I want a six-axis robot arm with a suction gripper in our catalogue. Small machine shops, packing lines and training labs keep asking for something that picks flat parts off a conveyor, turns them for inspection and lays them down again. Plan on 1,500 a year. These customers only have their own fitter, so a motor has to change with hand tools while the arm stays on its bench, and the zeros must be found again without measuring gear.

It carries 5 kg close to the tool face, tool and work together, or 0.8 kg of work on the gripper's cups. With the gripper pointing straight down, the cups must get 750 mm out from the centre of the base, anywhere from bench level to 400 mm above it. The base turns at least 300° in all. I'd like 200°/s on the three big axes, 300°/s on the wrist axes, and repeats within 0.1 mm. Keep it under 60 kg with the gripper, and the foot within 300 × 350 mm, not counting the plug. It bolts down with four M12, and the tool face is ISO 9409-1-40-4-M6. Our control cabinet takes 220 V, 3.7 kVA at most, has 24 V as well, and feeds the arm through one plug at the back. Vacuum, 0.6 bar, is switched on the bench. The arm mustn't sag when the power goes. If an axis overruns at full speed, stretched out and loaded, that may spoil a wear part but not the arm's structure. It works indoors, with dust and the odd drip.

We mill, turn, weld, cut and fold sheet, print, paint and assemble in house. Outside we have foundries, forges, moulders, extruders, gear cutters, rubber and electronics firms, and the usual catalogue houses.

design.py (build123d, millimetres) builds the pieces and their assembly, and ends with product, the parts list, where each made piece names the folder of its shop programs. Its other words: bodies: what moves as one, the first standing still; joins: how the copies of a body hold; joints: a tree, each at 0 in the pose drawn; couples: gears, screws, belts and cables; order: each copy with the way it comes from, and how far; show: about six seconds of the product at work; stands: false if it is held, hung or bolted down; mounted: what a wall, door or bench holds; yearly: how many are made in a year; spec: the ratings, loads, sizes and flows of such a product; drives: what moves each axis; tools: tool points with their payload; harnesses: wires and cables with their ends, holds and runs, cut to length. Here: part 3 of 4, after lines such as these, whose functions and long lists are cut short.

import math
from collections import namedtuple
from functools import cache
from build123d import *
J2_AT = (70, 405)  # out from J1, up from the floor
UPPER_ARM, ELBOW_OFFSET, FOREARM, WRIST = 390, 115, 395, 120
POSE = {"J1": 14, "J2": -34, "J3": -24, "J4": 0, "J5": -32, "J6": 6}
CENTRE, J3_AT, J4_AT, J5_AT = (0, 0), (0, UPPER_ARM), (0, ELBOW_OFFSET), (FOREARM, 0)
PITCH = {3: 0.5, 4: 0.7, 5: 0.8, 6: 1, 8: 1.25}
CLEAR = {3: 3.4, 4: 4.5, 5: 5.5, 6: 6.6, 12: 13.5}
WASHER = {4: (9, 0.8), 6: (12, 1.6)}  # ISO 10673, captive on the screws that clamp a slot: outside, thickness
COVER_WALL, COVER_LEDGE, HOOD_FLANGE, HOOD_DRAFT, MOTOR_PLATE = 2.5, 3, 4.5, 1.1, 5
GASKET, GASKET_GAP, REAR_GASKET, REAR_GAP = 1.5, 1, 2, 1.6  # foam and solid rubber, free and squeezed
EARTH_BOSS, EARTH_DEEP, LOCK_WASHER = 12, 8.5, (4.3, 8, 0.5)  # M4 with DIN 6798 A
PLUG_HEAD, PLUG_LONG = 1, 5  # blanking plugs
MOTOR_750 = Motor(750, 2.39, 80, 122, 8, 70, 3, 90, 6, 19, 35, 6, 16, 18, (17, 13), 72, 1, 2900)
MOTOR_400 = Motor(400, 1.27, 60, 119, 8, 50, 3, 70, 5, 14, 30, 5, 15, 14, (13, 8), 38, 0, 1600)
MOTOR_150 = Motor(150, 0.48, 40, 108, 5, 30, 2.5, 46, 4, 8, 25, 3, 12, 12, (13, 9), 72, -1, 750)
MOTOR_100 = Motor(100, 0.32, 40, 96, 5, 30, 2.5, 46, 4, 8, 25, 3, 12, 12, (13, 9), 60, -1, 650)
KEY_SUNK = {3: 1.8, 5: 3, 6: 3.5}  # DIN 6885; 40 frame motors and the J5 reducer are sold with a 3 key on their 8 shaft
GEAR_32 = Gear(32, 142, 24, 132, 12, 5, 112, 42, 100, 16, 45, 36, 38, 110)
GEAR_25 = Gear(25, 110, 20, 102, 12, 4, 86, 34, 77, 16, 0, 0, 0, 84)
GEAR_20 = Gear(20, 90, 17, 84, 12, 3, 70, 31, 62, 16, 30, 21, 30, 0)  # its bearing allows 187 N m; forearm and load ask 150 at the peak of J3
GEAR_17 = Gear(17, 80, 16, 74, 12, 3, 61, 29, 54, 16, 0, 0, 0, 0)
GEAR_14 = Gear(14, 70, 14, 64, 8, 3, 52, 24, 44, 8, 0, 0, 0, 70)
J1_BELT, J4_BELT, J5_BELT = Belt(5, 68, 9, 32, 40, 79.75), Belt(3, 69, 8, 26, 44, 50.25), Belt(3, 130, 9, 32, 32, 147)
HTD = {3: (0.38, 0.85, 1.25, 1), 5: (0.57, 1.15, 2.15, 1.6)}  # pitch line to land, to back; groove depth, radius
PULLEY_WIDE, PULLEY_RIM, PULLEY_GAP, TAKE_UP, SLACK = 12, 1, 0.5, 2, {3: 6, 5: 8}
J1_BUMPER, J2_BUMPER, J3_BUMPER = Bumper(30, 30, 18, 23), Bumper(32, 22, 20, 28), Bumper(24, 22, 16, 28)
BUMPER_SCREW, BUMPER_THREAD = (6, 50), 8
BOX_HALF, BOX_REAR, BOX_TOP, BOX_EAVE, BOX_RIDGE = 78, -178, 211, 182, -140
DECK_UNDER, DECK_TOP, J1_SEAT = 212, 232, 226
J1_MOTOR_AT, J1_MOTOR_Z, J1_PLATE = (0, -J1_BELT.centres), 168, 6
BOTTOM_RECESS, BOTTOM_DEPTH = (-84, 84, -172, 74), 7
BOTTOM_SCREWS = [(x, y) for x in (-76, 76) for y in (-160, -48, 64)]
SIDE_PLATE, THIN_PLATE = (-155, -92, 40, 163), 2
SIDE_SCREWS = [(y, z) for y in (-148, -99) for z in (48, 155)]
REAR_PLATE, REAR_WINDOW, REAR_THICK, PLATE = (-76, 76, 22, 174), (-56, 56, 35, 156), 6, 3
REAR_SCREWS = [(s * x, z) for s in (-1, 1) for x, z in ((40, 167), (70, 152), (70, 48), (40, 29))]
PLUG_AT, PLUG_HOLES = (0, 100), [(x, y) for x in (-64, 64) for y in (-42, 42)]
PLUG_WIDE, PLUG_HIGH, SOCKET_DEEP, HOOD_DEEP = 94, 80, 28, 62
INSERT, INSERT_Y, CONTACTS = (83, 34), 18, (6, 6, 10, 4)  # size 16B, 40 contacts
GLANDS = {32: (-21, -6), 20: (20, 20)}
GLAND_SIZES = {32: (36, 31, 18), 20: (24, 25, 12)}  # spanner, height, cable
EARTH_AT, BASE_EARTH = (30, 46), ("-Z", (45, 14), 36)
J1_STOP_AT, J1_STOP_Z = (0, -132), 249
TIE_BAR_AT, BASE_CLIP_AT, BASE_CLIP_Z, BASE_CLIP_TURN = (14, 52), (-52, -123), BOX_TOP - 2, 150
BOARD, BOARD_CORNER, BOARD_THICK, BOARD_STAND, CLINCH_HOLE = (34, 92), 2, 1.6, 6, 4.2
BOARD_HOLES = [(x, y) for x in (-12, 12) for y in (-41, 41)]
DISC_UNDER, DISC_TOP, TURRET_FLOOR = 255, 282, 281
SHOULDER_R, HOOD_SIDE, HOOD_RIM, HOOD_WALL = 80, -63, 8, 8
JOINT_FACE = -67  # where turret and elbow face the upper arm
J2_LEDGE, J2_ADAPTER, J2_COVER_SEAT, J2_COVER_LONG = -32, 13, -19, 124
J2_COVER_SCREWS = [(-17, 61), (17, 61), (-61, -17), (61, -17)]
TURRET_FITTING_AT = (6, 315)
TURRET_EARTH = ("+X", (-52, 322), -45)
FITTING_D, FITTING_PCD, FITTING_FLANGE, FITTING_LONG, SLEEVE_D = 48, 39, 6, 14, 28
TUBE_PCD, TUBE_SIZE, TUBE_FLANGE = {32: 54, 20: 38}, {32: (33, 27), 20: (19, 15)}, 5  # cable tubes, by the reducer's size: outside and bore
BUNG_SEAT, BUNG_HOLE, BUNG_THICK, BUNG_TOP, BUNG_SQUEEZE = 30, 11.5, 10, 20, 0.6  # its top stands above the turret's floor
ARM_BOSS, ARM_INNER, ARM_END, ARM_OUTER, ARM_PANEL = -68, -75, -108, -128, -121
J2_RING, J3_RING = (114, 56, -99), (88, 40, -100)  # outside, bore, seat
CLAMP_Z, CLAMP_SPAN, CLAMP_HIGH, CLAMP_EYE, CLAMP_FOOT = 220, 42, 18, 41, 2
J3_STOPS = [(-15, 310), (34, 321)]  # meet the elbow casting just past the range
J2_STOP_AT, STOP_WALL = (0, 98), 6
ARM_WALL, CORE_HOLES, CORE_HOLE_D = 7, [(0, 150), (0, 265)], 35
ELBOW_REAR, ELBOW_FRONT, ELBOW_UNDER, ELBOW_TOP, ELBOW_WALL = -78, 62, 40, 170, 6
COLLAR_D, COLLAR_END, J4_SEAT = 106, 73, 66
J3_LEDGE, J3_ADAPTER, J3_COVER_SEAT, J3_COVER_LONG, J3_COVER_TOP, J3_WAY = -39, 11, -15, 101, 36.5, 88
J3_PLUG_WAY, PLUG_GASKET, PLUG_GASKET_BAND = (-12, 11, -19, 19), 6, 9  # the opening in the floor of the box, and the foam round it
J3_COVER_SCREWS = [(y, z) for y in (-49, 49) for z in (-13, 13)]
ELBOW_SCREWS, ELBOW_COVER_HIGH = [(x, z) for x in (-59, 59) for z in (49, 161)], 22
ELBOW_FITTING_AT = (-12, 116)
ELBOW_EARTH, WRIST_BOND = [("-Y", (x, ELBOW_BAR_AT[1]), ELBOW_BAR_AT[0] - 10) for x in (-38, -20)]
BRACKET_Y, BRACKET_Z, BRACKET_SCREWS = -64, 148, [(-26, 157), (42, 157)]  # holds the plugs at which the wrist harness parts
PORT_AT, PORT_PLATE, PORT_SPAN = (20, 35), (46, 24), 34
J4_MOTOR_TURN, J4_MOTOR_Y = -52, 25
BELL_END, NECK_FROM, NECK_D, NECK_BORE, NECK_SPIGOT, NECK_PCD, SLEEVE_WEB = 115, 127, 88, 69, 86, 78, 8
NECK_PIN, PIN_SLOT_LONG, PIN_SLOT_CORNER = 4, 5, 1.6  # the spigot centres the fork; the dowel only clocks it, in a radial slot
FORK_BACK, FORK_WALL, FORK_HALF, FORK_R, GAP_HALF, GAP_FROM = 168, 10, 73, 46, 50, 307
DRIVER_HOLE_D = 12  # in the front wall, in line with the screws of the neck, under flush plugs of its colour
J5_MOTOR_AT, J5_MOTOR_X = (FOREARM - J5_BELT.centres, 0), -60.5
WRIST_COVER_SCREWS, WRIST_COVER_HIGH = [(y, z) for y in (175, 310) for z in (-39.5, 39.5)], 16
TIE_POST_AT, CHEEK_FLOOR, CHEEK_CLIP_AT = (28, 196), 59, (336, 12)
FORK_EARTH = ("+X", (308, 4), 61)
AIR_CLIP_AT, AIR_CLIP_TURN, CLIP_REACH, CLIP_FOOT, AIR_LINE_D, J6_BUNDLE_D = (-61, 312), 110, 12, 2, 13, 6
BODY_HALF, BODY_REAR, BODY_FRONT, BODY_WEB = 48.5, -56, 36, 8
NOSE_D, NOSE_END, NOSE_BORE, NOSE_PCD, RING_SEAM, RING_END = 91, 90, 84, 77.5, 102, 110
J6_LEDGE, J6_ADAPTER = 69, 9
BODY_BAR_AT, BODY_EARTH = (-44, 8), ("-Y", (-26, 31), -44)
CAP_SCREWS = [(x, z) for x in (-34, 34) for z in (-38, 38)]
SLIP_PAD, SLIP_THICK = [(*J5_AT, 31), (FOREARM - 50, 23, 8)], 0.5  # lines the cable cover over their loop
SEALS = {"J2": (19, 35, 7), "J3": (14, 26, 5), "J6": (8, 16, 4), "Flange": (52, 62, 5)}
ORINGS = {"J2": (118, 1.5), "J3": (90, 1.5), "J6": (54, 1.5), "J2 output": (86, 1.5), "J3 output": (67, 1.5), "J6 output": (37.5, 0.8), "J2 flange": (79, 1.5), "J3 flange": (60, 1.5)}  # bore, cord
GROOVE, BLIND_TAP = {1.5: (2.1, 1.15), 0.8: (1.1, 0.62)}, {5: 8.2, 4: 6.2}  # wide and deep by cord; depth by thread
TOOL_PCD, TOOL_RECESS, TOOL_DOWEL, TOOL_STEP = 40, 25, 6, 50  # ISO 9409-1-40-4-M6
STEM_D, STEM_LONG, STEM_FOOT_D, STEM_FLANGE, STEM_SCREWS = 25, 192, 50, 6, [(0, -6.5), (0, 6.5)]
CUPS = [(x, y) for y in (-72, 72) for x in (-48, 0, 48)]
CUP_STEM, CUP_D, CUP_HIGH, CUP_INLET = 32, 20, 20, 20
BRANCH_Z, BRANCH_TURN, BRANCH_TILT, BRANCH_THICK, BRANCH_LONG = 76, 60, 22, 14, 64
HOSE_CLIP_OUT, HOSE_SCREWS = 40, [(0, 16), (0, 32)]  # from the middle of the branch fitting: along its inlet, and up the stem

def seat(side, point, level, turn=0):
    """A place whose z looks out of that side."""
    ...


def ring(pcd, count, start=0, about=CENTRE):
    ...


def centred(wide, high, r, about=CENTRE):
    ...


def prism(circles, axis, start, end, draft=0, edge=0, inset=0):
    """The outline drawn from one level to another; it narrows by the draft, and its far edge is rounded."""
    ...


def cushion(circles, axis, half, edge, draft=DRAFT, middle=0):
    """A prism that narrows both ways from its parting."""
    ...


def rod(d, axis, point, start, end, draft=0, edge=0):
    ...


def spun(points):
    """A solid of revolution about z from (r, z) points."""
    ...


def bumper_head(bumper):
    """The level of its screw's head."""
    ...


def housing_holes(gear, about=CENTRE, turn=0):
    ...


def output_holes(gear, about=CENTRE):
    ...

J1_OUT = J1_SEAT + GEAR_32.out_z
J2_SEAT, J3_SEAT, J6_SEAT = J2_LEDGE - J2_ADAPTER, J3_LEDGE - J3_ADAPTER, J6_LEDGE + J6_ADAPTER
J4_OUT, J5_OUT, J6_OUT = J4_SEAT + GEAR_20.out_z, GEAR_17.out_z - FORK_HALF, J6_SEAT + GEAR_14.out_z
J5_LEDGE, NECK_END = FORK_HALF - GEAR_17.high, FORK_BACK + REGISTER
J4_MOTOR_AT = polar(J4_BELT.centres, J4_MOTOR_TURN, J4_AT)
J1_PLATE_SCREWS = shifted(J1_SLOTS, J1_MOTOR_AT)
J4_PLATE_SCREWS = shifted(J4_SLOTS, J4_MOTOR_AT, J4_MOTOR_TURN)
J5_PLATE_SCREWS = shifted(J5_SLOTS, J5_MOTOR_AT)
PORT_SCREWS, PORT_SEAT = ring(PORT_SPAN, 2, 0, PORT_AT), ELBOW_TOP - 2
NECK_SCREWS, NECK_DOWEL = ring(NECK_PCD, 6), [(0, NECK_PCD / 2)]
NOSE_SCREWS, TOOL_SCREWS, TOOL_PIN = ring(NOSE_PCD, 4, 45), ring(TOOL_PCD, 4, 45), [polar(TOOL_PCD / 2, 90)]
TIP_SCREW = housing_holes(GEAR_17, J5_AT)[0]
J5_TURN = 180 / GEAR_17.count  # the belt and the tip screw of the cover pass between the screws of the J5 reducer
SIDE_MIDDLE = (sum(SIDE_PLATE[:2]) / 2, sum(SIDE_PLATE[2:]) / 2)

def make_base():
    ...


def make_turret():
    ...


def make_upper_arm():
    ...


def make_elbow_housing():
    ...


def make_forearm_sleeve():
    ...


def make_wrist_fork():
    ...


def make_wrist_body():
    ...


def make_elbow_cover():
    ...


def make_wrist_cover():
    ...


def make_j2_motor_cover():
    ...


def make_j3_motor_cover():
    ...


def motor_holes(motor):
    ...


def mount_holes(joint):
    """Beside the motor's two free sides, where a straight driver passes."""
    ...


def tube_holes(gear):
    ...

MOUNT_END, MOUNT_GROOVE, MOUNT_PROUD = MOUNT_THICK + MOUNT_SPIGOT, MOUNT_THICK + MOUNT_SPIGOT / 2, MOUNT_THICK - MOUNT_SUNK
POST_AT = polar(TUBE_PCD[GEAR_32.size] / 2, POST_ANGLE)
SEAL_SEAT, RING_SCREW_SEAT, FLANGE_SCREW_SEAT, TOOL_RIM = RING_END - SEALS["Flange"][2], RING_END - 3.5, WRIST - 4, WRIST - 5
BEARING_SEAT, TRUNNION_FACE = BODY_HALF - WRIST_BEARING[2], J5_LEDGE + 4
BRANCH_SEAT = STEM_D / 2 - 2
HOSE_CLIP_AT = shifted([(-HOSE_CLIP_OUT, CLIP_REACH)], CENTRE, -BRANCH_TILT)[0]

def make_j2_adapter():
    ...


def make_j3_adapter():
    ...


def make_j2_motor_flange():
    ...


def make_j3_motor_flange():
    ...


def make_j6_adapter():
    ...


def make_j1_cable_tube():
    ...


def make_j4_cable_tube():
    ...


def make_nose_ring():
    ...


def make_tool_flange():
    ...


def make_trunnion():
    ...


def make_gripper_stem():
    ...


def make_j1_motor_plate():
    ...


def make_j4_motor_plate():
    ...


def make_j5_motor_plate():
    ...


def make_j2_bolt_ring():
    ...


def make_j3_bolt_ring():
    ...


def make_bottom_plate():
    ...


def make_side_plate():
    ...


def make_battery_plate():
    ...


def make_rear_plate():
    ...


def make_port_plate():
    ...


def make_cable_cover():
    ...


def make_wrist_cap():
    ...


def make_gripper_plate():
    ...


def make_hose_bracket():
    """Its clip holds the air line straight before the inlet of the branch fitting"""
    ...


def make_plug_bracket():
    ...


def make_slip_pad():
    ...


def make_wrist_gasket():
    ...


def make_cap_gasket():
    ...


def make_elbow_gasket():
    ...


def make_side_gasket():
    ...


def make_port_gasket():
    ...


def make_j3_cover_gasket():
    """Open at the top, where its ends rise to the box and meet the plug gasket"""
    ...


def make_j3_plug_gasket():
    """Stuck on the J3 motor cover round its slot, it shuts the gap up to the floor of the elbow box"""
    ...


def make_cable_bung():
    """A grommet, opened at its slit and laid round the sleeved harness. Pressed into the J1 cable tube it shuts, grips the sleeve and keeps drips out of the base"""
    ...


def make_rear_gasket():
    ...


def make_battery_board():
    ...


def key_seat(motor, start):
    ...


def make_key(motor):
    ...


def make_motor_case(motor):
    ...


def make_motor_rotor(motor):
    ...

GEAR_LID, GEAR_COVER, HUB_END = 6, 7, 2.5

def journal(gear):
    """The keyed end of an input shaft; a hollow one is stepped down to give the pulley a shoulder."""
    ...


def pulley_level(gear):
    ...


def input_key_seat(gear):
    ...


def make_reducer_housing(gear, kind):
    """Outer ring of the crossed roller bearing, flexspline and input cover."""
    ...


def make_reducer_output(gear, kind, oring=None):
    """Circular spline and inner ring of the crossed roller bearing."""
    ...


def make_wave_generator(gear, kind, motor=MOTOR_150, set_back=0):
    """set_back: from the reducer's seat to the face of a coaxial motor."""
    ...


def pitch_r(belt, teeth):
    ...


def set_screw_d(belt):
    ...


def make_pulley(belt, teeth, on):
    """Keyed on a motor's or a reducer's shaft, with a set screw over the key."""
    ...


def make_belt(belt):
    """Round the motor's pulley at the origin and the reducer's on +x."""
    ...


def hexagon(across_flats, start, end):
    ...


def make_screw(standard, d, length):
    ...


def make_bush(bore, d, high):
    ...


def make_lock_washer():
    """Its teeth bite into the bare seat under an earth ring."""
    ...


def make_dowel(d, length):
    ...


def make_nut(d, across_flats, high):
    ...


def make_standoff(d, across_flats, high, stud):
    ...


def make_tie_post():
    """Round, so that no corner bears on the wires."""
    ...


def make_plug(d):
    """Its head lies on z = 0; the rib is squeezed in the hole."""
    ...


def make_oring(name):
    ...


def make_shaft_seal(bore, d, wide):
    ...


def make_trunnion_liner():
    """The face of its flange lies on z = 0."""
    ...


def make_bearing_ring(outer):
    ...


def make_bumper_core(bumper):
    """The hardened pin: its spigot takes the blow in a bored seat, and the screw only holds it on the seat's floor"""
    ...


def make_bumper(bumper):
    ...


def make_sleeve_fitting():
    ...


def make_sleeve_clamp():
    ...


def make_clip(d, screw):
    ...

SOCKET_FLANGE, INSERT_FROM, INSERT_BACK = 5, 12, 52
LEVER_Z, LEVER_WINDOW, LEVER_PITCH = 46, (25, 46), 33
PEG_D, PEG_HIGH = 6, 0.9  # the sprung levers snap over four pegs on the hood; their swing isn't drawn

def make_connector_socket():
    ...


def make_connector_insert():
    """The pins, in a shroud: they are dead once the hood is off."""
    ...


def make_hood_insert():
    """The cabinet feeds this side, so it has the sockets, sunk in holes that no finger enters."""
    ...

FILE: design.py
def make_connector_hood():
    top = SOCKET_DEEP + HOOD_DEEP
    with BuildPart() as hood:
        add(prism(centred(PLUG_WIDE, PLUG_HIGH, 7), "Z", SOCKET_DEEP, top, edge=3))
        with BuildSketch(Plane.YZ):  # locking pegs
            with Locations((0, LEVER_Z + (LEVER_WINDOW[1] - PEG_D) / 2)), GridLocations(LEVER_PITCH, 0, 2, 1):
                Circle(PEG_D / 2)
        extrude(amount=PLUG_WIDE / 2 + PEG_HIGH, both=True)
        add(prism(centred(PLUG_WIDE, PLUG_HIGH, 7), "Z", SOCKET_DEEP, top - 8, inset=3), mode=Mode.SUBTRACT)
        for d, at in GLANDS.items():
            with Locations(at):
                Hole(d / 2)
    return hood.part


def make_gland(d):
    spanner, high, cable = GLAND_SIZES[d]
    with BuildPart() as gland:
        add([rod(d, "Z", CENTRE, -7, high, edge=4), hexagon(spanner, 0, high / 4), hexagon(spanner, 0.4 * high, 0.8 * high)])
        Hole(cable / 2)
    return gland.part


# ---- Suction gripper
@cache
def make_cup_holder():
    """Its collar lies on z = 0; the tube enters at -z."""
    with BuildPart() as holder:
        add([hexagon(12, -6, 0), rod(10, "Z", CENTRE, 0, -CUP_INLET, edge=1), rod(8, "Z", CENTRE, 0, 12), rod(6.5, "Z", CENTRE, 0, PLATE + CUP_STEM + 6)])
        Hole(2)
    return holder.part


@cache
def make_suction_cup():
    with BuildPart() as cup:
        add(spun([(3.1, 0), (6, 0), (6, 7), (CUP_D / 2 - 1, 11), (7, 14), (CUP_D / 2, CUP_HIGH), (CUP_D / 2 - 1, CUP_HIGH), (5.5, 14), (CUP_D / 2 - 2.5, 11), (3.1, 7)]))
    return cup.part


BRANCH_END, BRANCH_MID = BRANCH_LONG / 2, 3 + BRANCH_THICK / 2
BRANCH_INLET = seat("-X", (0, BRANCH_MID), -BRANCH_END)
BRANCH_PORTS = [seat("-Z", (-25, 0), 0), seat("-Z", (25, 0), 0), seat("+X", (0, BRANCH_MID), BRANCH_END), *[seat("+Z", (x, 0), 2 * BRANCH_MID) for x in (-25, 12, 25)]]


def make_branch_fitting():
    """One inlet and six outlets; its foot lies on z = 0."""
    with BuildPart() as branch:
        add(cushion([(0, BRANCH_MID, BRANCH_THICK / 2 - 0.2)], "X", BRANCH_END, 1, 0))
        add(rod(11, "Z", CENTRE, 0, BRANCH_THICK + 3))
        add([port * rod(10, "Z", CENTRE, -BRANCH_MID, 0) for port in BRANCH_PORTS])
        add(rod(9, "X", (0, BRANCH_MID), 3 - BRANCH_END, BRANCH_END - 3), mode=Mode.SUBTRACT)
        add([port * rod(4, "Z", CENTRE, -BRANCH_MID, 0) for port in (BRANCH_INLET, *BRANCH_PORTS)], mode=Mode.SUBTRACT)
        add(rod(6, "Z", CENTRE, 0, BRANCH_THICK + 3))
        Hole(CLEAR[4] / 2)
    return branch.part


# ---- Where the links stand
ON_BASE = Rot(0, 0, -POSE["J1"])
ON_TURRET = Pos(0, 0, 0)
ON_ARM = Pos(0, *J2_AT) * Rot(POSE["J2"], 0, 0)
ON_ELBOW = ON_ARM * Pos(0, *J3_AT) * Rot(POSE["J3"], 0, 0)
ON_FORK = ON_ELBOW * Pos(0, 0, ELBOW_OFFSET) * Rot(0, POSE["J4"], 0)
ON_WRIST = ON_FORK * Pos(0, *J5_AT) * Rot(POSE["J5"], 0, 0)
ON_TOOL = ON_WRIST * seat("+Y", CENTRE, WRIST, POSE["J6"])

# ---- Where the drives stand: z of a reducer toward its output, z of a motor along its shaft
AT_GEAR = {
    "J1": ON_BASE * seat("+Z", CENTRE, J1_SEAT),
    "J2": ON_TURRET * seat("-X", J2_AT, J2_SEAT),
    "J3": ON_ELBOW * seat("-X", CENTRE, J3_SEAT),
    "J4": ON_ELBOW * seat("+Y", J4_AT, J4_SEAT),
    "J5": ON_FORK * seat("+X", J5_AT, -FORK_HALF, J5_TURN),
    "J6": ON_WRIST * seat("+Y", CENTRE, J6_SEAT),
}
AT_MOTOR = {
    "J1": ON_BASE * seat("+Z", J1_MOTOR_AT, J1_MOTOR_Z),
    "J2": ON_TURRET * seat("-X", J2_AT, J2_LEDGE + MOUNT_PROUD),
    "J3": ON_ELBOW * seat("-X", CENTRE, J3_LEDGE + MOUNT_PROUD, 180),
    "J4": ON_ELBOW * seat("+Y", J4_MOTOR_AT, J4_MOTOR_Y, 90),
    "J5": ON_FORK * seat("-X", J5_MOTOR_AT, J5_MOTOR_X, 180),
    "J6": ON_WRIST * seat("+Y", CENTRE, J6_LEDGE, 180),
}
MOTORS = {"J1": MOTOR_750, "J2": MOTOR_750, "J3": MOTOR_400, "J4": MOTOR_150, "J5": MOTOR_150, "J6": MOTOR_100}
GEARS = {"J1": GEAR_32, "J2": GEAR_32, "J3": GEAR_25, "J4": GEAR_20, "J5": GEAR_17, "J6": GEAR_14}
BELTS = {"J1": J1_BELT, "J4": J4_BELT, "J5": J5_BELT}
AT_OUTPUT = {j: AT_GEAR[j] * Pos(0, 0, GEARS[j].out_z) for j in GEARS}
AT_ROTOR = {j: AT_MOTOR[j] * Rot(0, 0, {"J1": 90, "J4": 90 - J4_MOTOR_TURN, "J5": 180}.get(j, 0)) for j in MOTORS}
AT_INPUT = {j: AT_GEAR[j] * Rot(0, 0, {"J3": 180, "J4": 180 / J4_BELT.gear_teeth - J4_MOTOR_TURN, "J5": -J5_TURN, "J6": 180}.get(j, 0)) for j in GEARS}
AT_KEY = {j: AT_ROTOR[j] * key_seat(MOTORS[j], MOTORS[j].key_from) for j in MOTORS}
AT_GEAR_PULLEY = {j: AT_INPUT[j] * Pos(0, 0, pulley_level(GEARS[j])) for j in BELTS}
BELT_LINE = {j: (AT_MOTOR[j].inverse() * AT_GEAR_PULLEY[j] * Pos(0, 0, PULLEY_WIDE / 2)).position.Z for j in BELTS}  # both pulleys of a stage lie in one plane
AT_MOTOR_PULLEY = {j: AT_ROTOR[j] * Pos(0, 0, BELT_LINE[j] - PULLEY_WIDE / 2) for j in BELTS}
AT_INPUT_KEY = {j: AT_INPUT[j] * input_key_seat(GEARS[j]) for j in BELTS}

IN_GROOVE, SQUEEZED = {name: Pos(0, 0, -GROOVE[cord][1] / 2) for name, (_, cord) in ORINGS.items()}, Pos(0, 0, -(GASKET + GASKET_GAP) / 2)

# ---- Where covers and fittings stand: z looks out, but inward at the bottom and side plates
AT_BOTTOM = ON_BASE * Pos(0, 0, BOTTOM_DEPTH - THIN_PLATE)
AT_REAR = ON_BASE * seat("-Y", CENTRE, BOX_REAR - REAR_GAP)
AT_PLUG = AT_REAR * Pos(*PLUG_AT, REAR_THICK)
AT_GLAND = {d: AT_PLUG * Pos(*at, SOCKET_DEEP + HOOD_DEEP) for d, at in GLANDS.items()}
AT_EARTH = {
    "Rear plate": AT_REAR * seat("-Z", EARTH_AT, 0),
    "Base": ON_BASE * seat(*BASE_EARTH),
    "Turret": ON_TURRET * seat(*TURRET_EARTH),
    "Elbow housing": ON_ELBOW * seat(*ELBOW_EARTH),
    "Wrist bond": ON_ELBOW * seat(*WRIST_BOND),
    "Wrist fork": ON_FORK * seat(*FORK_EARTH),
    "Wrist body": ON_WRIST * seat(*BODY_EARTH),
}
EARTHED = dict(zip(AT_EARTH, ("base", "base", "turret", "elbow", "elbow", "forearm", "wrist")))
AT_SIDE_PLATE, AT_BATTERY_PLATE = ON_BASE * seat("+X", CENTRE, -BOX_HALF - GASKET_GAP - THIN_PLATE), ON_BASE * seat("+X", CENTRE, BOX_HALF + GASKET_GAP)
AT_BOARD = ON_BASE * seat("-X", SIDE_MIDDLE, BOX_HALF + GASKET_GAP - BOARD_STAND)
AT_J1_BUMPER, AT_BASE_CLIP = ON_BASE * seat("+Z", J1_STOP_AT, J1_STOP_Z), ON_BASE * seat("+Z", BASE_CLIP_AT, BASE_CLIP_Z, BASE_CLIP_TURN)
AT_J2_BUMPER, *AT_J3_BUMPERS = [ON_ARM * seat("+X", at, ARM_BOSS) for at in (J2_STOP_AT, *J3_STOPS)]
AT_J2_RING, AT_J3_RING = ON_ARM * seat("-X", CENTRE, J2_RING[2]), ON_ARM * seat("-X", J3_AT, J3_RING[2])
AT_J2_COVER, AT_J3_COVER = ON_TURRET * seat("+X", J2_AT, J2_COVER_SEAT), ON_ELBOW * seat("+X", CENTRE, J3_COVER_SEAT + GASKET_GAP)
AT_PLUG_GASKET = ON_ELBOW * Pos(0, 0, J3_COVER_TOP - (J3_PLUG_WAY[1] + PLUG_GASKET_BAND - J3_COVER_SEAT) * math.tan(math.radians(HOOD_DRAFT)))
AT_BUNG = ON_TURRET * Pos(0, 0, J1_OUT + BUNG_TOP - BUNG_THICK)
AT_FITTINGS = [ON_TURRET * seat("-X", TURRET_FITTING_AT, HOOD_SIDE), ON_ELBOW * seat("-X", ELBOW_FITTING_AT, JOINT_FACE)]
AT_CLAMP = ON_ARM * seat("-X", (0, CLAMP_Z), ARM_PANEL)
AT_ELBOW_COVER = ON_ELBOW * seat("-Y", CENTRE, ELBOW_REAR - GASKET_GAP)
AT_BRACKET = ON_ELBOW * seat("-Y", CENTRE, BRACKET_Y)
AT_PORT = ON_ELBOW * seat("+Z", PORT_AT, PORT_SEAT + GASKET_GAP)
AT_SLEEVE, AT_NOSE = ON_FORK * seat("+Y", CENTRE, 0), ON_WRIST * seat("+Y", CENTRE, 0)
AT_WRIST_COVER, AT_CABLE_COVER = ON_FORK * seat("-X", CENTRE, -FORK_HALF - GASKET_GAP), ON_FORK * seat("+X", CENTRE, FORK_HALF + GASKET_GAP)
AT_TRUNNION = ON_FORK * seat("+X", J5_AT, 0)
AT_CHEEK_CLIP, AT_AIR_CLIP = ON_FORK * seat("+X", CHEEK_CLIP_AT, CHEEK_FLOOR), ON_FORK * seat("+Z", AIR_CLIP_AT, FORK_R, AIR_CLIP_TURN)
AT_CAP = ON_WRIST * seat("-Y", CENTRE, BODY_REAR - GASKET_GAP)
AT_CUPS = [ON_TOOL * Pos(*at, STEM_LONG) for at in CUPS]
AT_STEM = ON_TOOL * Rot(0, 0, BRANCH_TURN)
AT_HOSE_BRACKET = AT_STEM * seat("+Y", (0, BRANCH_Z), BRANCH_SEAT)
AT_BRANCH, AT_HOSE_CLIP = AT_HOSE_BRACKET * Rot(0, 0, -BRANCH_TILT), AT_HOSE_BRACKET * seat("+Z", HOSE_CLIP_AT, THIN_PLATE, 180 - BRANCH_TILT)


def places(frame, points, level, side="+Z"):
    return [frame * seat(side, at, level) for at in points]


def over_key(pulley, motor, length):
    return places(pulley, [(0, PULLEY_WIDE / 2)], motor.shaft / 2 + motor.key - KEY_SUNK[motor.key] + length, "+X")


def on_motor(joint):
    return places(AT_MOTOR[joint], motor_holes(MOTORS[joint]), -MOTORS[joint].flange, "-Z")


def on_mount(joint):
    return places(AT_MOTOR[joint], mount_holes(joint), 0, "-Z")


def on_housing(joint):
    return places(AT_GEAR[joint], housing_holes(GEARS[joint]), GEARS[joint].high)


def on_shaft(joint):
    return places(AT_MOTOR[joint], [CENTRE], MOTORS[joint].reach + HUB_END)


# ---- Screws, by what they hold: body, standard, thread, length, places. All but those on plastic are set with medium thread locker.
CAP, BUTTON, GRUB, WASHERED = "ISO4762", "ISO7380", "ISO4026", "ISO10644"
SCREWS = {
    "bottom plate": ("base", BUTTON, 4, 8, places(AT_BOTTOM, BOTTOM_SCREWS, 0, "-Z")),
    "side plate": ("base", BUTTON, 4, 10, places(AT_SIDE_PLATE, SIDE_SCREWS, 0, "-Z")),
    "battery plate": ("base", BUTTON, 4, 10, places(AT_BATTERY_PLATE, SIDE_SCREWS, THIN_PLATE)),
    "board": ("base", BUTTON, 3, 6, places(AT_BOARD, BOARD_HOLES, BOARD_THICK)),
    "rear plate": ("base", BUTTON, 4, 14, places(AT_REAR, REAR_SCREWS, REAR_THICK)),
    "socket": ("base", CAP, 5, 10, places(AT_PLUG, PLUG_HOLES, SOCKET_FLANGE)),
    **{f"{name} earth": (EARTHED[name], BUTTON, 4, 6 if name == "Rear plate" else 8, places(at, [CENTRE], LOCK_WASHER[2])) for name, at in AT_EARTH.items()},
    "base clip": ("base", BUTTON, 4, 8, places(AT_BASE_CLIP, [CENTRE], CLIP_FOOT)),
    "J1 bumper": ("base", CAP, *BUMPER_SCREW, places(AT_J1_BUMPER, [CENTRE], bumper_head(J1_BUMPER))),
    "J1 housing": ("base", CAP, 5, 35, on_housing("J1")),
    "J1 motor": ("base", CAP, 6, 14, on_motor("J1")),
    "J1 plate": ("base", WASHERED, 6, 18, places(ON_BASE, J1_PLATE_SCREWS, J1_MOTOR_Z, "-Z")),
    "J1 motor pulley": ("J1 rotor", GRUB, 4, 6, over_key(AT_MOTOR_PULLEY["J1"], MOTOR_750, 6)),
    "J1 input pulley": ("J1 input", GRUB, 4, 6, over_key(AT_GEAR_PULLEY["J1"], journal(GEAR_32), 6)),
    "J1 output": ("turret", CAP, 5, 25, places(ON_TURRET, output_holes(GEAR_32), TURRET_FLOOR)),
    "J1 tube": ("turret", BUTTON, 5, 10, places(ON_TURRET, tube_holes(GEAR_32), J1_OUT + TUBE_FLANGE)),
    "J2 housing": ("turret", CAP, 5, 45, on_housing("J2")),
    "J2 motor": ("turret", CAP, 6, 14, on_motor("J2")),
    "J2 flange": ("turret", CAP, 5, 14, on_mount("J2")),
    "J2 shaft": ("J2 rotor", CAP, 6, 14, on_shaft("J2")),
    "J2 cover": ("turret", BUTTON, 4, 12, places(AT_J2_COVER, J2_COVER_SCREWS, HOOD_FLANGE)),
    "turret fitting": ("turret", CAP, 3, 12, places(AT_FITTINGS[0], ring(FITTING_PCD, 4, 45), FITTING_FLANGE)),
    "J2 output": ("upper arm", CAP, 5, 25, places(AT_J2_RING, output_holes(GEAR_32), PLATE)),
    "J3 output": ("upper arm", CAP, 4, 25, places(AT_J3_RING, output_holes(GEAR_25), PLATE)),
    "clamp": ("upper arm", CAP, 4, 10, places(AT_CLAMP, ring(CLAMP_SPAN, 2), CLAMP_FOOT)),
    "J2 bumper": ("upper arm", CAP, *BUMPER_SCREW, places(AT_J2_BUMPER, [CENTRE], bumper_head(J2_BUMPER))),
    "J3 bumpers": ("upper arm", CAP, *BUMPER_SCREW, [at * Pos(0, 0, bumper_head(J3_BUMPER)) for at in AT_J3_BUMPERS]),
    "J3 housing": ("elbow", CAP, 4, 40, on_housing("J3")),
    "J3 motor": ("elbow", CAP, 5, 14, on_motor("J3")),
    "J3 flange": ("elbow", CAP, 4, 12, on_mount("J3")),
    "J3 shaft": ("J3 rotor", CAP, 5, 12, on_shaft("J3")),
    "J3 cover": ("elbow", BUTTON, 4, 12, places(AT_J3_COVER, J3_COVER_SCREWS, HOOD_FLANGE)),
    "elbow fitting": ("elbow", CAP, 3, 12, places(AT_FITTINGS[1], ring(FITTING_PCD, 4, 45), FITTING_FLANGE)),
    "elbow cover": ("elbow", CAP, 4, 12, places(AT_ELBOW_COVER, ELBOW_SCREWS, COVER_LEDGE)),
    "plug bracket": ("elbow", BUTTON, 3, 8, places(AT_BRACKET, BRACKET_SCREWS, THIN_PLATE)),
    "port plate": ("elbow", BUTTON, 3, 8, places(AT_PORT, ring(PORT_SPAN, 2), THIN_PLATE)),
    "J4 housing": ("elbow", CAP, 3, 25, on_housing("J4")),
    "J4 motor": ("elbow", CAP, 4, 10, on_motor("J4")),
    "J4 plate": ("elbow", WASHERED, 4, 12, places(ON_ELBOW, J4_PLATE_SCREWS, J4_MOTOR_Y, "-Y")),
    "J4 motor pulley": ("J4 rotor", GRUB, 3, 4, over_key(AT_MOTOR_PULLEY["J4"], MOTOR_150, 4)),
    "J4 input pulley": ("J4 input", GRUB, 3, 4, over_key(AT_GEAR_PULLEY["J4"], journal(GEAR_20), 4)),
    "J4 output": ("forearm", CAP, 3, 16, places(AT_SLEEVE, output_holes(GEAR_20), J4_OUT + SLEEVE_WEB)),
    "J4 tube": ("forearm", BUTTON, 3, 10, places(AT_SLEEVE, tube_holes(GEAR_20), J4_OUT + TUBE_FLANGE)),
    "fork": ("forearm", CAP, 4, 20, places(AT_SLEEVE, NECK_SCREWS, FORK_BACK + FORK_WALL)),
    "J5 housing": ("forearm", CAP, 3, 22, places(AT_GEAR["J5"], housing_holes(GEAR_17), 0, "-Z")),
    "J5 motor": ("forearm", CAP, 4, 10, on_motor("J5")),
    "J5 plate": ("forearm", WASHERED, 4, 12, places(ON_FORK, J5_PLATE_SCREWS, J5_MOTOR_X - MOTOR_PLATE, "-X")),
    "J5 motor pulley": ("J5 rotor", GRUB, 3, 4, over_key(AT_MOTOR_PULLEY["J5"], MOTOR_150, 4)),
    "J5 input pulley": ("J5 input", GRUB, 3, 4, over_key(AT_GEAR_PULLEY["J5"], MOTOR_150, 4)),
    "trunnion": ("forearm", CAP, 3, 10, places(AT_TRUNNION, housing_holes(GEAR_17)[2::2], TRUNNION_FACE)),
    "cheek clip": ("forearm", BUTTON, 3, 6, places(AT_CHEEK_CLIP, [CENTRE], CLIP_FOOT)),
    "air clip": ("forearm", BUTTON, 4, 8, places(AT_AIR_CLIP, [CENTRE], CLIP_FOOT)),
    "wrist cover": ("forearm", CAP, 3, 10, places(AT_WRIST_COVER, [*WRIST_COVER_SCREWS, TIP_SCREW], COVER_LEDGE)),
    "cable cover": ("forearm", BUTTON, 3, 10, places(AT_CABLE_COVER, [*WRIST_COVER_SCREWS, TIP_SCREW], PLATE)),
    "J5 output": ("wrist", CAP, 3, 16, places(ON_WRIST, output_holes(GEAR_17), J5_OUT + BODY_WEB, "+X")),
    "J6 housing": ("wrist", CAP, 3, 20, on_housing("J6")),
    "J6 motor": ("wrist", CAP, 4, 10, on_motor("J6")),
    "J6 shaft": ("J6 rotor", BUTTON, 3, 8, on_shaft("J6")),
    "nose ring": ("wrist", CAP, 3, 45, places(AT_NOSE, NOSE_SCREWS, RING_SCREW_SEAT)),
    "wrist cap": ("wrist", BUTTON, 3, 10, places(AT_CAP, CAP_SCREWS, PLATE)),
    "J6 output": ("flange", CAP, 3, 20, places(ON_TOOL, output_holes(GEAR_14), FLANGE_SCREW_SEAT - WRIST)),
    "stem": ("flange", CAP, 6, 14, places(ON_TOOL, TOOL_SCREWS, STEM_FLANGE)),
    "gripper plate": ("flange", CAP, 5, 12, places(ON_TOOL, STEM_SCREWS, STEM_LONG + PLATE)),
    "branch fitting": ("flange", CAP, 4, 25, places(AT_BRANCH, [CENTRE], BRANCH_THICK + 3)),
    "hose bracket": ("flange", BUTTON, 4, 10, places(AT_HOSE_BRACKET, HOSE_SCREWS, THIN_PLATE)),
    "hose clip": ("flange", BUTTON, 4, 10, places(AT_HOSE_CLIP, [CENTRE], CLIP_FOOT)),
}


def screws(*size):
    """Every screw of one size, in its place."""
    return [place * make_screw(*size) for row in SCREWS.values() if row[1:4] == size for place in row[4]]


if __name__ == "__main__":
    assembly = Compound(children=[
        ON_BASE * make_base(),  # Base-1
        AT_BOTTOM * make_bottom_plate(),  # Bottom plate-1
        *[place * SQUEEZED * make_side_gasket() for place in (ON_BASE * seat("+X", CENTRE, -BOX_HALF), AT_BATTERY_PLATE)],  # Side gasket
        AT_SIDE_PLATE * make_side_plate(),  # Side plate-1
        AT_BATTERY_PLATE * make_battery_plate(),  # Battery plate-1
        *[place * make_bush(3, CLINCH_HOLE, 8) for place in places(AT_BOARD, BOARD_HOLES, -BOARD_STAND - THIN_PLATE)],  # Board standoff
        AT_BOARD * make_battery_board(),  # Battery board-1
        AT_REAR * Pos(0, 0, -(REAR_GASKET + REAR_GAP) / 2) * make_rear_gasket(),  # Rear gasket-1
        AT_REAR * make_rear_plate(),  # Rear plate-1
        *[place * make_lock_washer() for place in AT_EARTH.values()],  # Earth lock washer
        AT_PLUG * make_connector_socket(),  # Connector socket-1
        AT_PLUG * Pos(0, INSERT_Y, 0) * make_connector_insert(),  # Connector insert-1
        AT_PLUG * Pos(0, -INSERT_Y, 0) * make_connector_insert(),  # Connector insert-2
        AT_PLUG * make_connector_hood(),  # Connector hood-1
        *[AT_PLUG * Pos(0, y, 0) * make_hood_insert() for y in (INSERT_Y, -INSERT_Y)],  # Hood insert
        AT_GLAND[32] * make_gland(32),  # Power gland-1
        AT_GLAND[20] * make_gland(20),  # Encoder gland-1
        AT_BASE_CLIP * make_clip(AIR_LINE_D, 4),  # Base clip-1
        AT_J1_BUMPER * make_bumper_core(J1_BUMPER),  # J1 bumper core-1
        AT_J1_BUMPER * make_bumper(J1_BUMPER),  # J1 bumper-1
        AT_MOTOR["J1"] * make_motor_case(MOTOR_750),  # Motor 750 W-1
        AT_ROTOR["J1"] * make_motor_rotor(MOTOR_750),  # Rotor 750 W-1
        AT_KEY["J1"] * make_key(MOTOR_750),  # Key 6-1
        AT_MOTOR["J1"] * make_j1_motor_plate(),  # J1 motor plate-1
        AT_MOTOR_PULLEY["J1"] * make_pulley(J1_BELT, J1_BELT.motor_teeth, MOTOR_750),  # J1 motor pulley-1
        AT_GEAR_PULLEY["J1"] * make_pulley(J1_BELT, J1_BELT.gear_teeth, journal(GEAR_32)),  # J1 input pulley-1
        AT_MOTOR_PULLEY["J1"] * make_belt(J1_BELT),  # J1 belt-1
        AT_GEAR["J1"] * make_reducer_housing(GEAR_32, "hollow"),  # J1 reducer housing-1
        AT_INPUT["J1"] * make_wave_generator(GEAR_32, "hollow"),  # J1 wave generator-1
        ON_TURRET * Pos(0, 0, J1_SEAT) * make_reducer_output(GEAR_32, "hollow"),  # J1 reducer output-1
        ON_TURRET * Pos(0, 0, J1_OUT) * make_j1_cable_tube(),  # J1 cable tube-1
        ON_TURRET * Pos(*POST_AT, J1_OUT) * make_tie_post(),  # Tie post-1
        AT_BUNG * make_cable_bung(),  # Cable bung-1
        ON_TURRET * make_turret(),  # Turret-1
        AT_MOTOR["J2"] * make_motor_case(MOTOR_750),  # Motor 750 W-2
        AT_ROTOR["J2"] * make_motor_rotor(MOTOR_750),  # Rotor 750 W-2
        AT_KEY["J2"] * make_key(MOTOR_750),  # Key 6-2
        AT_MOTOR["J2"] * make_j2_motor_flange(),  # J2 motor flange-1
        AT_MOTOR["J2"] * Pos(0, 0, MOUNT_GROOVE) * make_oring("J2 flange"),  # J2 flange O-ring-1
        AT_MOTOR["J2"] * Pos(0, 0, MOUNT_PROUD) * make_j2_adapter(),  # J2 adapter-1
        AT_MOTOR["J2"] * Pos(0, 0, MOUNT_END - SEALS["J2"][2]) * make_shaft_seal(*SEALS["J2"]),  # J2 shaft seal-1
        AT_GEAR["J2"] * IN_GROOVE["J2"] * make_oring("J2"),  # J2 O-ring-1
        AT_GEAR["J2"] * make_reducer_housing(GEAR_32, "hub"),  # J2 reducer housing-1
        AT_INPUT["J2"] * make_wave_generator(GEAR_32, "hub", MOTOR_750, J2_ADAPTER + MOUNT_PROUD),  # J2 wave generator-1
        ON_ARM * seat("-X", CENTRE, J2_SEAT) * make_reducer_output(GEAR_32, "hub", "J2 output"),  # J2 reducer output-1
        AT_OUTPUT["J2"] * IN_GROOVE["J2 output"] * make_oring("J2 output"),  # J2 output O-ring-1
        AT_J2_COVER * make_j2_motor_cover(),  # J2 motor cover-1
        *[place * make_sleeve_fitting() for place in AT_FITTINGS],  # Sleeve fitting
        ON_ARM * make_upper_arm(),  # Upper arm-1
        AT_J2_RING * make_j2_bolt_ring(),  # J2 bolt ring-1
        AT_J3_RING * make_j3_bolt_ring(),  # J3 bolt ring-1
        AT_CLAMP * make_sleeve_clamp(),  # Sleeve clamp-1
        *[place * make_plug(CORE_HOLE_D) for place in places(ON_ARM, CORE_HOLES, ARM_INNER, "+X")],  # Core plug
        AT_J2_BUMPER * make_bumper_core(J2_BUMPER),  # J2 bumper core-1
        AT_J2_BUMPER * make_bumper(J2_BUMPER),  # J2 bumper-1
        *[place * make_bumper_core(J3_BUMPER) for place in AT_J3_BUMPERS],  # J3 bumper core
        *[place * make_bumper(J3_BUMPER) for place in AT_J3_BUMPERS],  # J3 bumper
        ON_ELBOW * make_elbow_housing(),  # Elbow housing-1
        AT_MOTOR["J3"] * make_motor_case(MOTOR_400),  # Motor 400 W-1
        AT_ROTOR["J3"] * make_motor_rotor(MOTOR_400),  # Rotor 400 W-1
        AT_KEY["J3"] * make_key(MOTOR_400),  # Key 5-1
        AT_MOTOR["J3"] * make_j3_motor_flange(),  # J3 motor flange-1
        AT_MOTOR["J3"] * Pos(0, 0, MOUNT_GROOVE) * make_oring("J3 flange"),  # J3 flange O-ring-1
        AT_MOTOR["J3"] * Pos(0, 0, MOUNT_PROUD) * make_j3_adapter(),  # J3 adapter-1
        AT_MOTOR["J3"] * Pos(0, 0, MOUNT_END - SEALS["J3"][2]) * make_shaft_seal(*SEALS["J3"]),  # J3 shaft seal-1
        AT_GEAR["J3"] * IN_GROOVE["J3"] * make_oring("J3"),  # J3 O-ring-1
        AT_GEAR["J3"] * make_reducer_housing(GEAR_25, "hub"),  # J3 reducer housing-1
        AT_INPUT["J3"] * make_wave_generator(GEAR_25, "hub", MOTOR_400, J3_ADAPTER + MOUNT_PROUD),  # J3 wave generator-1
        ON_ARM * seat("-X", J3_AT, J3_SEAT) * make_reducer_output(GEAR_25, "hub", "J3 output"),  # J3 reducer output-1
        AT_OUTPUT["J3"] * IN_GROOVE["J3 output"] * make_oring("J3 output"),  # J3 output O-ring-1
        AT_J3_COVER * SQUEEZED * make_j3_cover_gasket(),  # J3 cover gasket-1
        AT_J3_COVER * make_j3_motor_cover(),  # J3 motor cover-1
        AT_PLUG_GASKET * make_j3_plug_gasket(),  # J3 plug gasket-1
        AT_ELBOW_COVER * SQUEEZED * make_elbow_gasket(),  # Elbow gasket-1
        AT_ELBOW_COVER * make_elbow_cover(),  # Elbow cover-1
        AT_BRACKET * make_plug_bracket(),  # Plug bracket-1
        AT_PORT * SQUEEZED * make_port_gasket(),  # Port gasket-1
        AT_PORT * make_port_plate(),  # Port plate-1
        AT_MOTOR["J4"] * make_motor_case(MOTOR_150),  # Motor 150 W-1
        AT_ROTOR["J4"] * make_motor_rotor(MOTOR_150),  # Rotor 150 W-1
        AT_KEY["J4"] * make_key(MOTOR_150),  # Key 3-1
        ON_ELBOW * seat("+Y", J4_MOTOR_AT, J4_MOTOR_Y) * make_j4_motor_plate(),  # J4 motor plate-1
        AT_MOTOR_PULLEY["J4"] * make_pulley(J4_BELT, J4_BELT.motor_teeth, MOTOR_150),  # J4 motor pulley-1
        AT_GEAR_PULLEY["J4"] * make_pulley(J4_BELT, J4_BELT.gear_teeth, journal(GEAR_20)),  # J4 input pulley-1
        AT_MOTOR_PULLEY["J4"] * make_belt(J4_BELT),  # J4 belt-1
        AT_GEAR["J4"] * make_reducer_housing(GEAR_20, "hollow"),  # J4 reducer housing-1
        AT_INPUT["J4"] * make_wave_generator(GEAR_20, "hollow"),  # J4 wave generator-1
        AT_SLEEVE * Pos(0, 0, J4_SEAT) * make_reducer_output(GEAR_20, "hollow"),  # J4 reducer output-1
        AT_SLEEVE * Pos(0, 0, J4_OUT) * make_j4_cable_tube(),  # J4 cable tube-1
        AT_SLEEVE * make_forearm_sleeve(),  # Forearm sleeve-1
        ON_FORK * seat("+Y", NECK_DOWEL[0], NECK_END - 6) * make_dowel(NECK_PIN, 10),  # Fork dowel-1
        ON_FORK * make_wrist_fork(),  # Wrist fork-1
        *[place * make_plug(DRIVER_HOLE_D) for place in places(AT_SLEEVE, NECK_SCREWS, GAP_FROM - PLUG_HEAD)],  # Fork plug
        AT_MOTOR["J5"] * make_motor_case(MOTOR_150),  # Motor 150 W-2
        AT_ROTOR["J5"] * make_motor_rotor(MOTOR_150),  # Rotor 150 W-2
        AT_KEY["J5"] * make_key(MOTOR_150),  # Key 3-2
        AT_KEY["J6"] * make_key(MOTOR_100),  # Key 3-3
        AT_INPUT_KEY["J1"] * make_key(MOTOR_150),  # Key 3-4
        AT_INPUT_KEY["J4"] * make_key(MOTOR_150),  # Key 3-5
        AT_INPUT_KEY["J5"] * make_key(MOTOR_150),  # Key 3-6
        AT_MOTOR["J5"] * make_j5_motor_plate(),  # J5 motor plate-1
        AT_MOTOR_PULLEY["J5"] * make_pulley(J5_BELT, J5_BELT.motor_teeth, MOTOR_150),  # J5 motor pulley-1
        AT_GEAR_PULLEY["J5"] * make_pulley(J5_BELT, J5_BELT.gear_teeth, MOTOR_150),  # J5 input pulley-1
        AT_MOTOR_PULLEY["J5"] * make_belt(J5_BELT),  # J5 belt-1
        AT_GEAR["J5"] * make_reducer_housing(GEAR_17, "shaft"),  # J5 reducer housing-1
        AT_INPUT["J5"] * make_wave_generator(GEAR_17, "shaft"),  # J5 wave generator-1
        ON_WRIST * seat("+X", CENTRE, -FORK_HALF) * make_reducer_output(GEAR_17, "shaft"),  # J5 reducer output-1
        AT_TRUNNION * make_trunnion(),  # Trunnion-1
        AT_TRUNNION * Pos(0, 0, TRUNNION_FACE) * make_trunnion_liner(),  # Trunnion liner-1
        AT_TRUNNION * Pos(0, 0, BEARING_SEAT) * make_bearing_ring(False),  # Wrist bearing inner ring-1
        AT_TRUNNION * Pos(0, 0, BEARING_SEAT) * make_bearing_ring(True),  # Wrist bearing outer ring-1
        ON_FORK * seat("+X", TIP_SCREW, TRUNNION_FACE) * make_standoff(3, 5, FORK_HALF - TRUNNION_FACE, 10),  # Cover standoff-1
        AT_CHEEK_CLIP * make_clip(J6_BUNDLE_D, 3),  # Harness clip-1
        AT_AIR_CLIP * make_clip(AIR_LINE_D, 4),  # Air line clip-1
        *[place * SQUEEZED * make_wrist_gasket() for place in (AT_WRIST_COVER, AT_CABLE_COVER)],  # Wrist gasket
        AT_WRIST_COVER * make_wrist_cover(),  # Wrist cover-1
        AT_CABLE_COVER * make_cable_cover(),  # Cable cover-1
        AT_CABLE_COVER * Pos(0, 0, -SLIP_THICK) * make_slip_pad(),  # Slip pad-1

        ON_WRIST * make_wrist_body(),  # Wrist body-1
        AT_CAP * SQUEEZED * make_cap_gasket(),  # Cap gasket-1
        AT_CAP * make_wrist_cap(),  # Wrist cap-1
        AT_MOTOR["J6"] * make_motor_case(MOTOR_100),  # Motor 100 W-1
        AT_ROTOR["J6"] * make_motor_rotor(MOTOR_100),  # Rotor 100 W-1
        AT_MOTOR["J6"] * make_j6_adapter(),  # J6 adapter-1
        AT_GEAR["J6"] * Pos(0, 0, -SEALS["J6"][2]) * make_shaft_seal(*SEALS["J6"]),  # J6 shaft seal-1
        AT_GEAR["J6"] * IN_GROOVE["J6"] * make_oring("J6"),  # J6 O-ring-1
        AT_GEAR["J6"] * make_reducer_housing(GEAR_14, "hub"),  # J6 reducer housing-1
        AT_INPUT["J6"] * make_wave_generator(GEAR_14, "hub", MOTOR_100, J6_ADAPTER),  # J6 wave generator-1
        ON_TOOL * Pos(0, 0, J6_SEAT - WRIST) * make_reducer_output(GEAR_14, "hub", "J6 output"),  # J6 reducer output-1
        AT_OUTPUT["J6"] * IN_GROOVE["J6 output"] * make_oring("J6 output"),  # J6 output O-ring-1
        AT_NOSE * make_nose_ring(),  # Nose ring-1
        AT_NOSE * seat("-Z", CENTRE, RING_END) * make_shaft_seal(*SEALS["Flange"]),  # Flange shaft seal-1
        ON_TOOL * Pos(0, 0, -WRIST) * make_tool_flange(),  # Tool flange-1
        ON_TOOL * Pos(*TOOL_PIN[0], -6) * make_dowel(TOOL_DOWEL, 10),  # Tool dowel-1
        AT_STEM * make_gripper_stem(),  # Gripper stem-1
        ON_TOOL * Pos(0, 0, STEM_LONG) * make_gripper_plate(),  # Gripper plate-1
        AT_BRANCH * make_branch_fitting(),  # Branch fitting-1
        AT_HOSE_BRACKET * make_hose_bracket(),  # Hose bracket-1
        AT_HOSE_CLIP * make_clip(AIR_LINE_D, 4),  # Air line clip-2
        AT_HOSE_BRACKET * seat("-Z", HOSE_CLIP_AT, 0) * make_nut(4, 7, 3.2),  # Clip nut-1
        *[place * make_cup_holder() for place in AT_CUPS],  # Cup holder
        *[place * Pos(0, 0, PLATE) * make_nut(8, 13, 4) for place in AT_CUPS],  # Cup nut
        *[place * Pos(0, 0, PLATE + CUP_STEM) * make_suction_cup() for place in AT_CUPS],  # Suction cup
        *screws(BUTTON, 3, 6),  # Button screw M3x6
        *screws(BUTTON, 3, 8),  # Button screw M3x8
        *screws(BUTTON, 3, 10),  # Button screw M3x10
        *screws(BUTTON, 4, 6),  # Button screw M4x6
        *screws(BUTTON, 4, 8),  # Button screw M4x8
        *screws(BUTTON, 4, 10),  # Button screw M4x10
        *screws(BUTTON, 4, 12),  # Button screw M4x12
        *screws(BUTTON, 4, 14),  # Button screw M4x14
        *screws(BUTTON, 5, 10),  # Button screw M5x10
        *screws(CAP, 3, 10),  # Cap screw M3x10
        *screws(CAP, 3, 12),  # Cap screw M3x12
        *screws(CAP, 3, 16),  # Cap screw M3x16
        *screws(CAP, 3, 20),  # Cap screw M3x20
        *screws(CAP, 3, 22),  # Cap screw M3x22
        *screws(CAP, 3, 25),  # Cap screw M3x25
        *screws(CAP, 3, 45),  # Cap screw M3x45
        *screws(CAP, 4, 10),  # Cap screw M4x10
        *screws(CAP, 4, 12),  # Cap screw M4x12
        *screws(CAP, 4, 20),  # Cap screw M4x20
        *screws(CAP, 4, 25),  # Cap screw M4x25
        *screws(CAP, 4, 40),  # Cap screw M4x40
        *screws(CAP, 5, 10),  # Cap screw M5x10
        *screws(CAP, 5, 12),  # Cap screw M5x12
        *screws(CAP, 5, 14),  # Cap screw M5x14
        *screws(CAP, 5, 25),  # Cap screw M5x25
        *screws(CAP, 5, 35),  # Cap screw M5x35
        *screws(CAP, 5, 45),  # Cap screw M5x45
        *screws(CAP, 6, 14),  # Cap screw M6x14
        *screws(CAP, 6, 50),  # Cap screw M6x50
        *screws(WASHERED, 4, 12),  # Captive washer screw M4x12
        *screws(WASHERED, 6, 18),  # Captive washer screw M6x18
        *screws(GRUB, 3, 4),  # Set screw M3x4
        *screws(GRUB, 4, 6),  # Set screw M4x6
    ])


# ---- Names of copies
def copies(name, count):
    return [f"{name}-{k + 1}" for k in range(count)]


def one(*names):
    return [f"{name}-1" for name in names]


def screw_name(standard, d, length):
    return {CAP: "Cap", BUTTON: "Button", GRUB: "Set", WASHERED: "Captive washer"}[standard] + f" screw M{d}x{length}"


def screw_copies(use):
    size = SCREWS[use][1:4]
    uses = [name for name, row in SCREWS.items() if row[1:4] == size for _ in row[4]]
    return [f"{screw_name(*size)}-{k + 1}" for k, name in enumerate(uses) if name == use]


def point(frame, *at):
    return list((frame * Pos(*at)).position)


def along(frame, *direction):
    return list(((frame * Pos(*(direction or (0, 0, 1)))).position - frame.position).normalized())


SECOND = {"J2": 2, "J5": 2}
CASE = {j: f"Motor {m.watts} W-{SECOND.get(j, 1)}" for j, m in MOTORS.items()}
ROTOR = {j: f"Rotor {m.watts} W-{SECOND.get(j, 1)}" for j, m in MOTORS.items()}
KEY = {"J1": "Key 6-1", "J2": "Key 6-2", "J3": "Key 5-1", "J4": "Key 3-1", "J5": "Key 3-2", "J6": "Key 3-3"}
INPUT_KEY = {"J1": "Key 3-4", "J4": "Key 3-5", "J5": "Key 3-6"}
EARTH_WASHER = dict(zip(AT_EARTH, copies("Earth lock washer", len(AT_EARTH))))
CORE_PLUGS, FORK_PLUGS = copies("Core plug", len(CORE_HOLES)), copies("Fork plug", len(NECK_SCREWS))
LINKS = ["base", "turret", "upper arm", "elbow", "forearm", "wrist", "flange"]
CARRIER, MOVED = dict(zip(MOTORS, LINKS)), dict(zip(MOTORS, LINKS[1:]))
AXIS = {j: [1, 0, 0] if j in ("J2", "J3") else along(AT_GEAR[j]) for j in GEARS}

# The flexspline is fast to the link that carries the motor and the circular spline to the other, so a reducer gives its nominal ratio plus one.
RATIO = {"J1": 80, "J2": 100, "J3": 80, "J4": 50, "J5": 50, "J6": 50}
# Rated and peak N m, the lesser of the reducer's rating and of motor x ratio x 0.75; degrees a second
RATING = {"J1": (153, 395, 237), "J2": (178, 433, 267), "J3": (77, 178, 370), "J4": (25, 56, 337), "J5": (18, 44, 600), "J6": (7, 23, 588)}
INPUT_KIND = {"J1": "hollow", "J2": "hub", "J3": "hub", "J4": "hollow", "J5": "shaft", "J6": "hub"}
REDUCER_GRAMS = {"J1": (1950, 1600, 850), "J2": (1250, 1250, 470), "J3": (600, 580, 220), "J4": (570, 500, 290), "J5": (290, 340, 80), "J6": (190, 170, 50)}

# ---- Pieces
RED, BLACK, CAST, BAR, SHEET = "#c8283c paint", "black paint", "aluminium A356", "aluminium 6061-T6", "mild steel S235"
MADE = [
    (CAST, BLACK, ["Base"]),
    (CAST, RED, ["Turret", "Upper arm", "Elbow housing", "Forearm sleeve", "Wrist fork", "Wrist body"]),
    ("ABS", "black plastic", ["J2 motor cover", "J3 motor cover", "Elbow cover", "Wrist cover"]),
    (BAR, "aluminium", ["J2 adapter", "J3 adapter", "J6 adapter", "J2 motor flange", "J3 motor flange", "Trunnion", "Gripper plate"]),
    (BAR, RED, ["Nose ring", "Wrist cap"]),
    (BAR, BLACK, ["Cable cover", "Gripper stem"]),
    ("stainless steel 303", "stainless steel", ["Tool flange"]),
    ("acetal (POM)", "white plastic", ["J1 cable tube", "J4 cable tube"]),
    (SHEET, "zinc steel", ["J1 motor plate", "J4 motor plate", "J5 motor plate", "Plug bracket"]),
    (SHEET, "blackened steel", ["J2 bolt ring", "J3 bolt ring"]),
    (SHEET, BLACK, ["Bottom plate", "Side plate", "Battery plate", "Rear plate", "Port plate", "Hose bracket"]),
    ("rubber NBR", "black rubber", ["Rear gasket", "Cable bung"]),
    ("foam", "black rubber", ["Elbow gasket", "Wrist gasket", "Cap gasket", "Side gasket", "Port gasket", "J3 cover gasket", "J3 plug gasket"]),
    ("PET", "white plastic", ["Slip pad"]),
    ("FR4", "green plastic", ["Battery board"]),
]


def unit(name, material, finish, grams, threads=()):
    return {"bought": name, "material": material, "finish": finish, "grams": grams, **({"threads": list(threads)} if threads else {})}


def thread(d, start, end, male=False, pitch=0):
    return {"male": male, "d": d, "pitch": pitch or PITCH[d], "from": list(start), "to": list(end)}


def tapped(d, points, top, depth):
    return [thread(d, (*at, top), (*at, top - depth)) for at in points]


def stud(d, long):
    return thread(d, (0, 0, 0), (0, 0, -long), True)


def screw_unit(standard, d, length):
    if standard != WASHERED:
        return {"bought": f"{standard} M{d}x{length}", "finish": "zinc steel"}
    return unit(f"socket head cap screw M{d} x {length} with captive plain washer, ISO 10644, class 8.8", "steel", "zinc steel", {4: 2.6, 6: 8.2}[d], [stud(d, length - WASHER[d][1])])


def pulley_unit(belt, teeth, on):
    r = pitch_r(belt, teeth) - HTD[belt.pitch][0]
    hole = thread(set_screw_d(belt), (r, 0, PULLEY_WIDE / 2), (on.shaft / 2 + on.key - KEY_SUNK[on.key], 0, PULLEY_WIDE / 2))
    return unit(f"timing pulley HTD {belt.pitch}M, {teeth} teeth, bore {on.shaft} with keyway", "aluminium 6061", "aluminium", round(0.1 * (r * r - on.shaft**2 / 4)), [hole])


CONNECTOR, CUP_UNIT = "heavy-duty connector with a wide flange, holes 128 x 84, for two 40-pin crimp inserts of size 16B, 250 V 10 A, pins in the housing and sockets in the hood", "bellows suction cup 20 mm on an M8 holder for 6 mm tube"
BEARING_UNIT = "sealed ball bearing 6810-2RS, 50 x 65 x 7"
PIECES = {name: {"folder": name.lower().replace(" ", "_"), "material": material, "finish": finish} for material, finish, names in MADE for name in names}
PIECES |= {screw_name(*row[1:4]): screw_unit(*row[1:4]) for row in SCREWS.values()}
PIECES |= {f"{at} O-ring": {"bought": f"ORING {bore}x{cord}", "material": "rubber NBR", "finish": "black rubber"} for at, (bore, cord) in ORINGS.items()}
PIECES |= {f"{at} shaft seal": unit(f"rotary shaft seal {bore} x {d} x {wide}", "rubber NBR", "black rubber", round(d / 4)) for at, (bore, d, wide) in SEALS.items()}
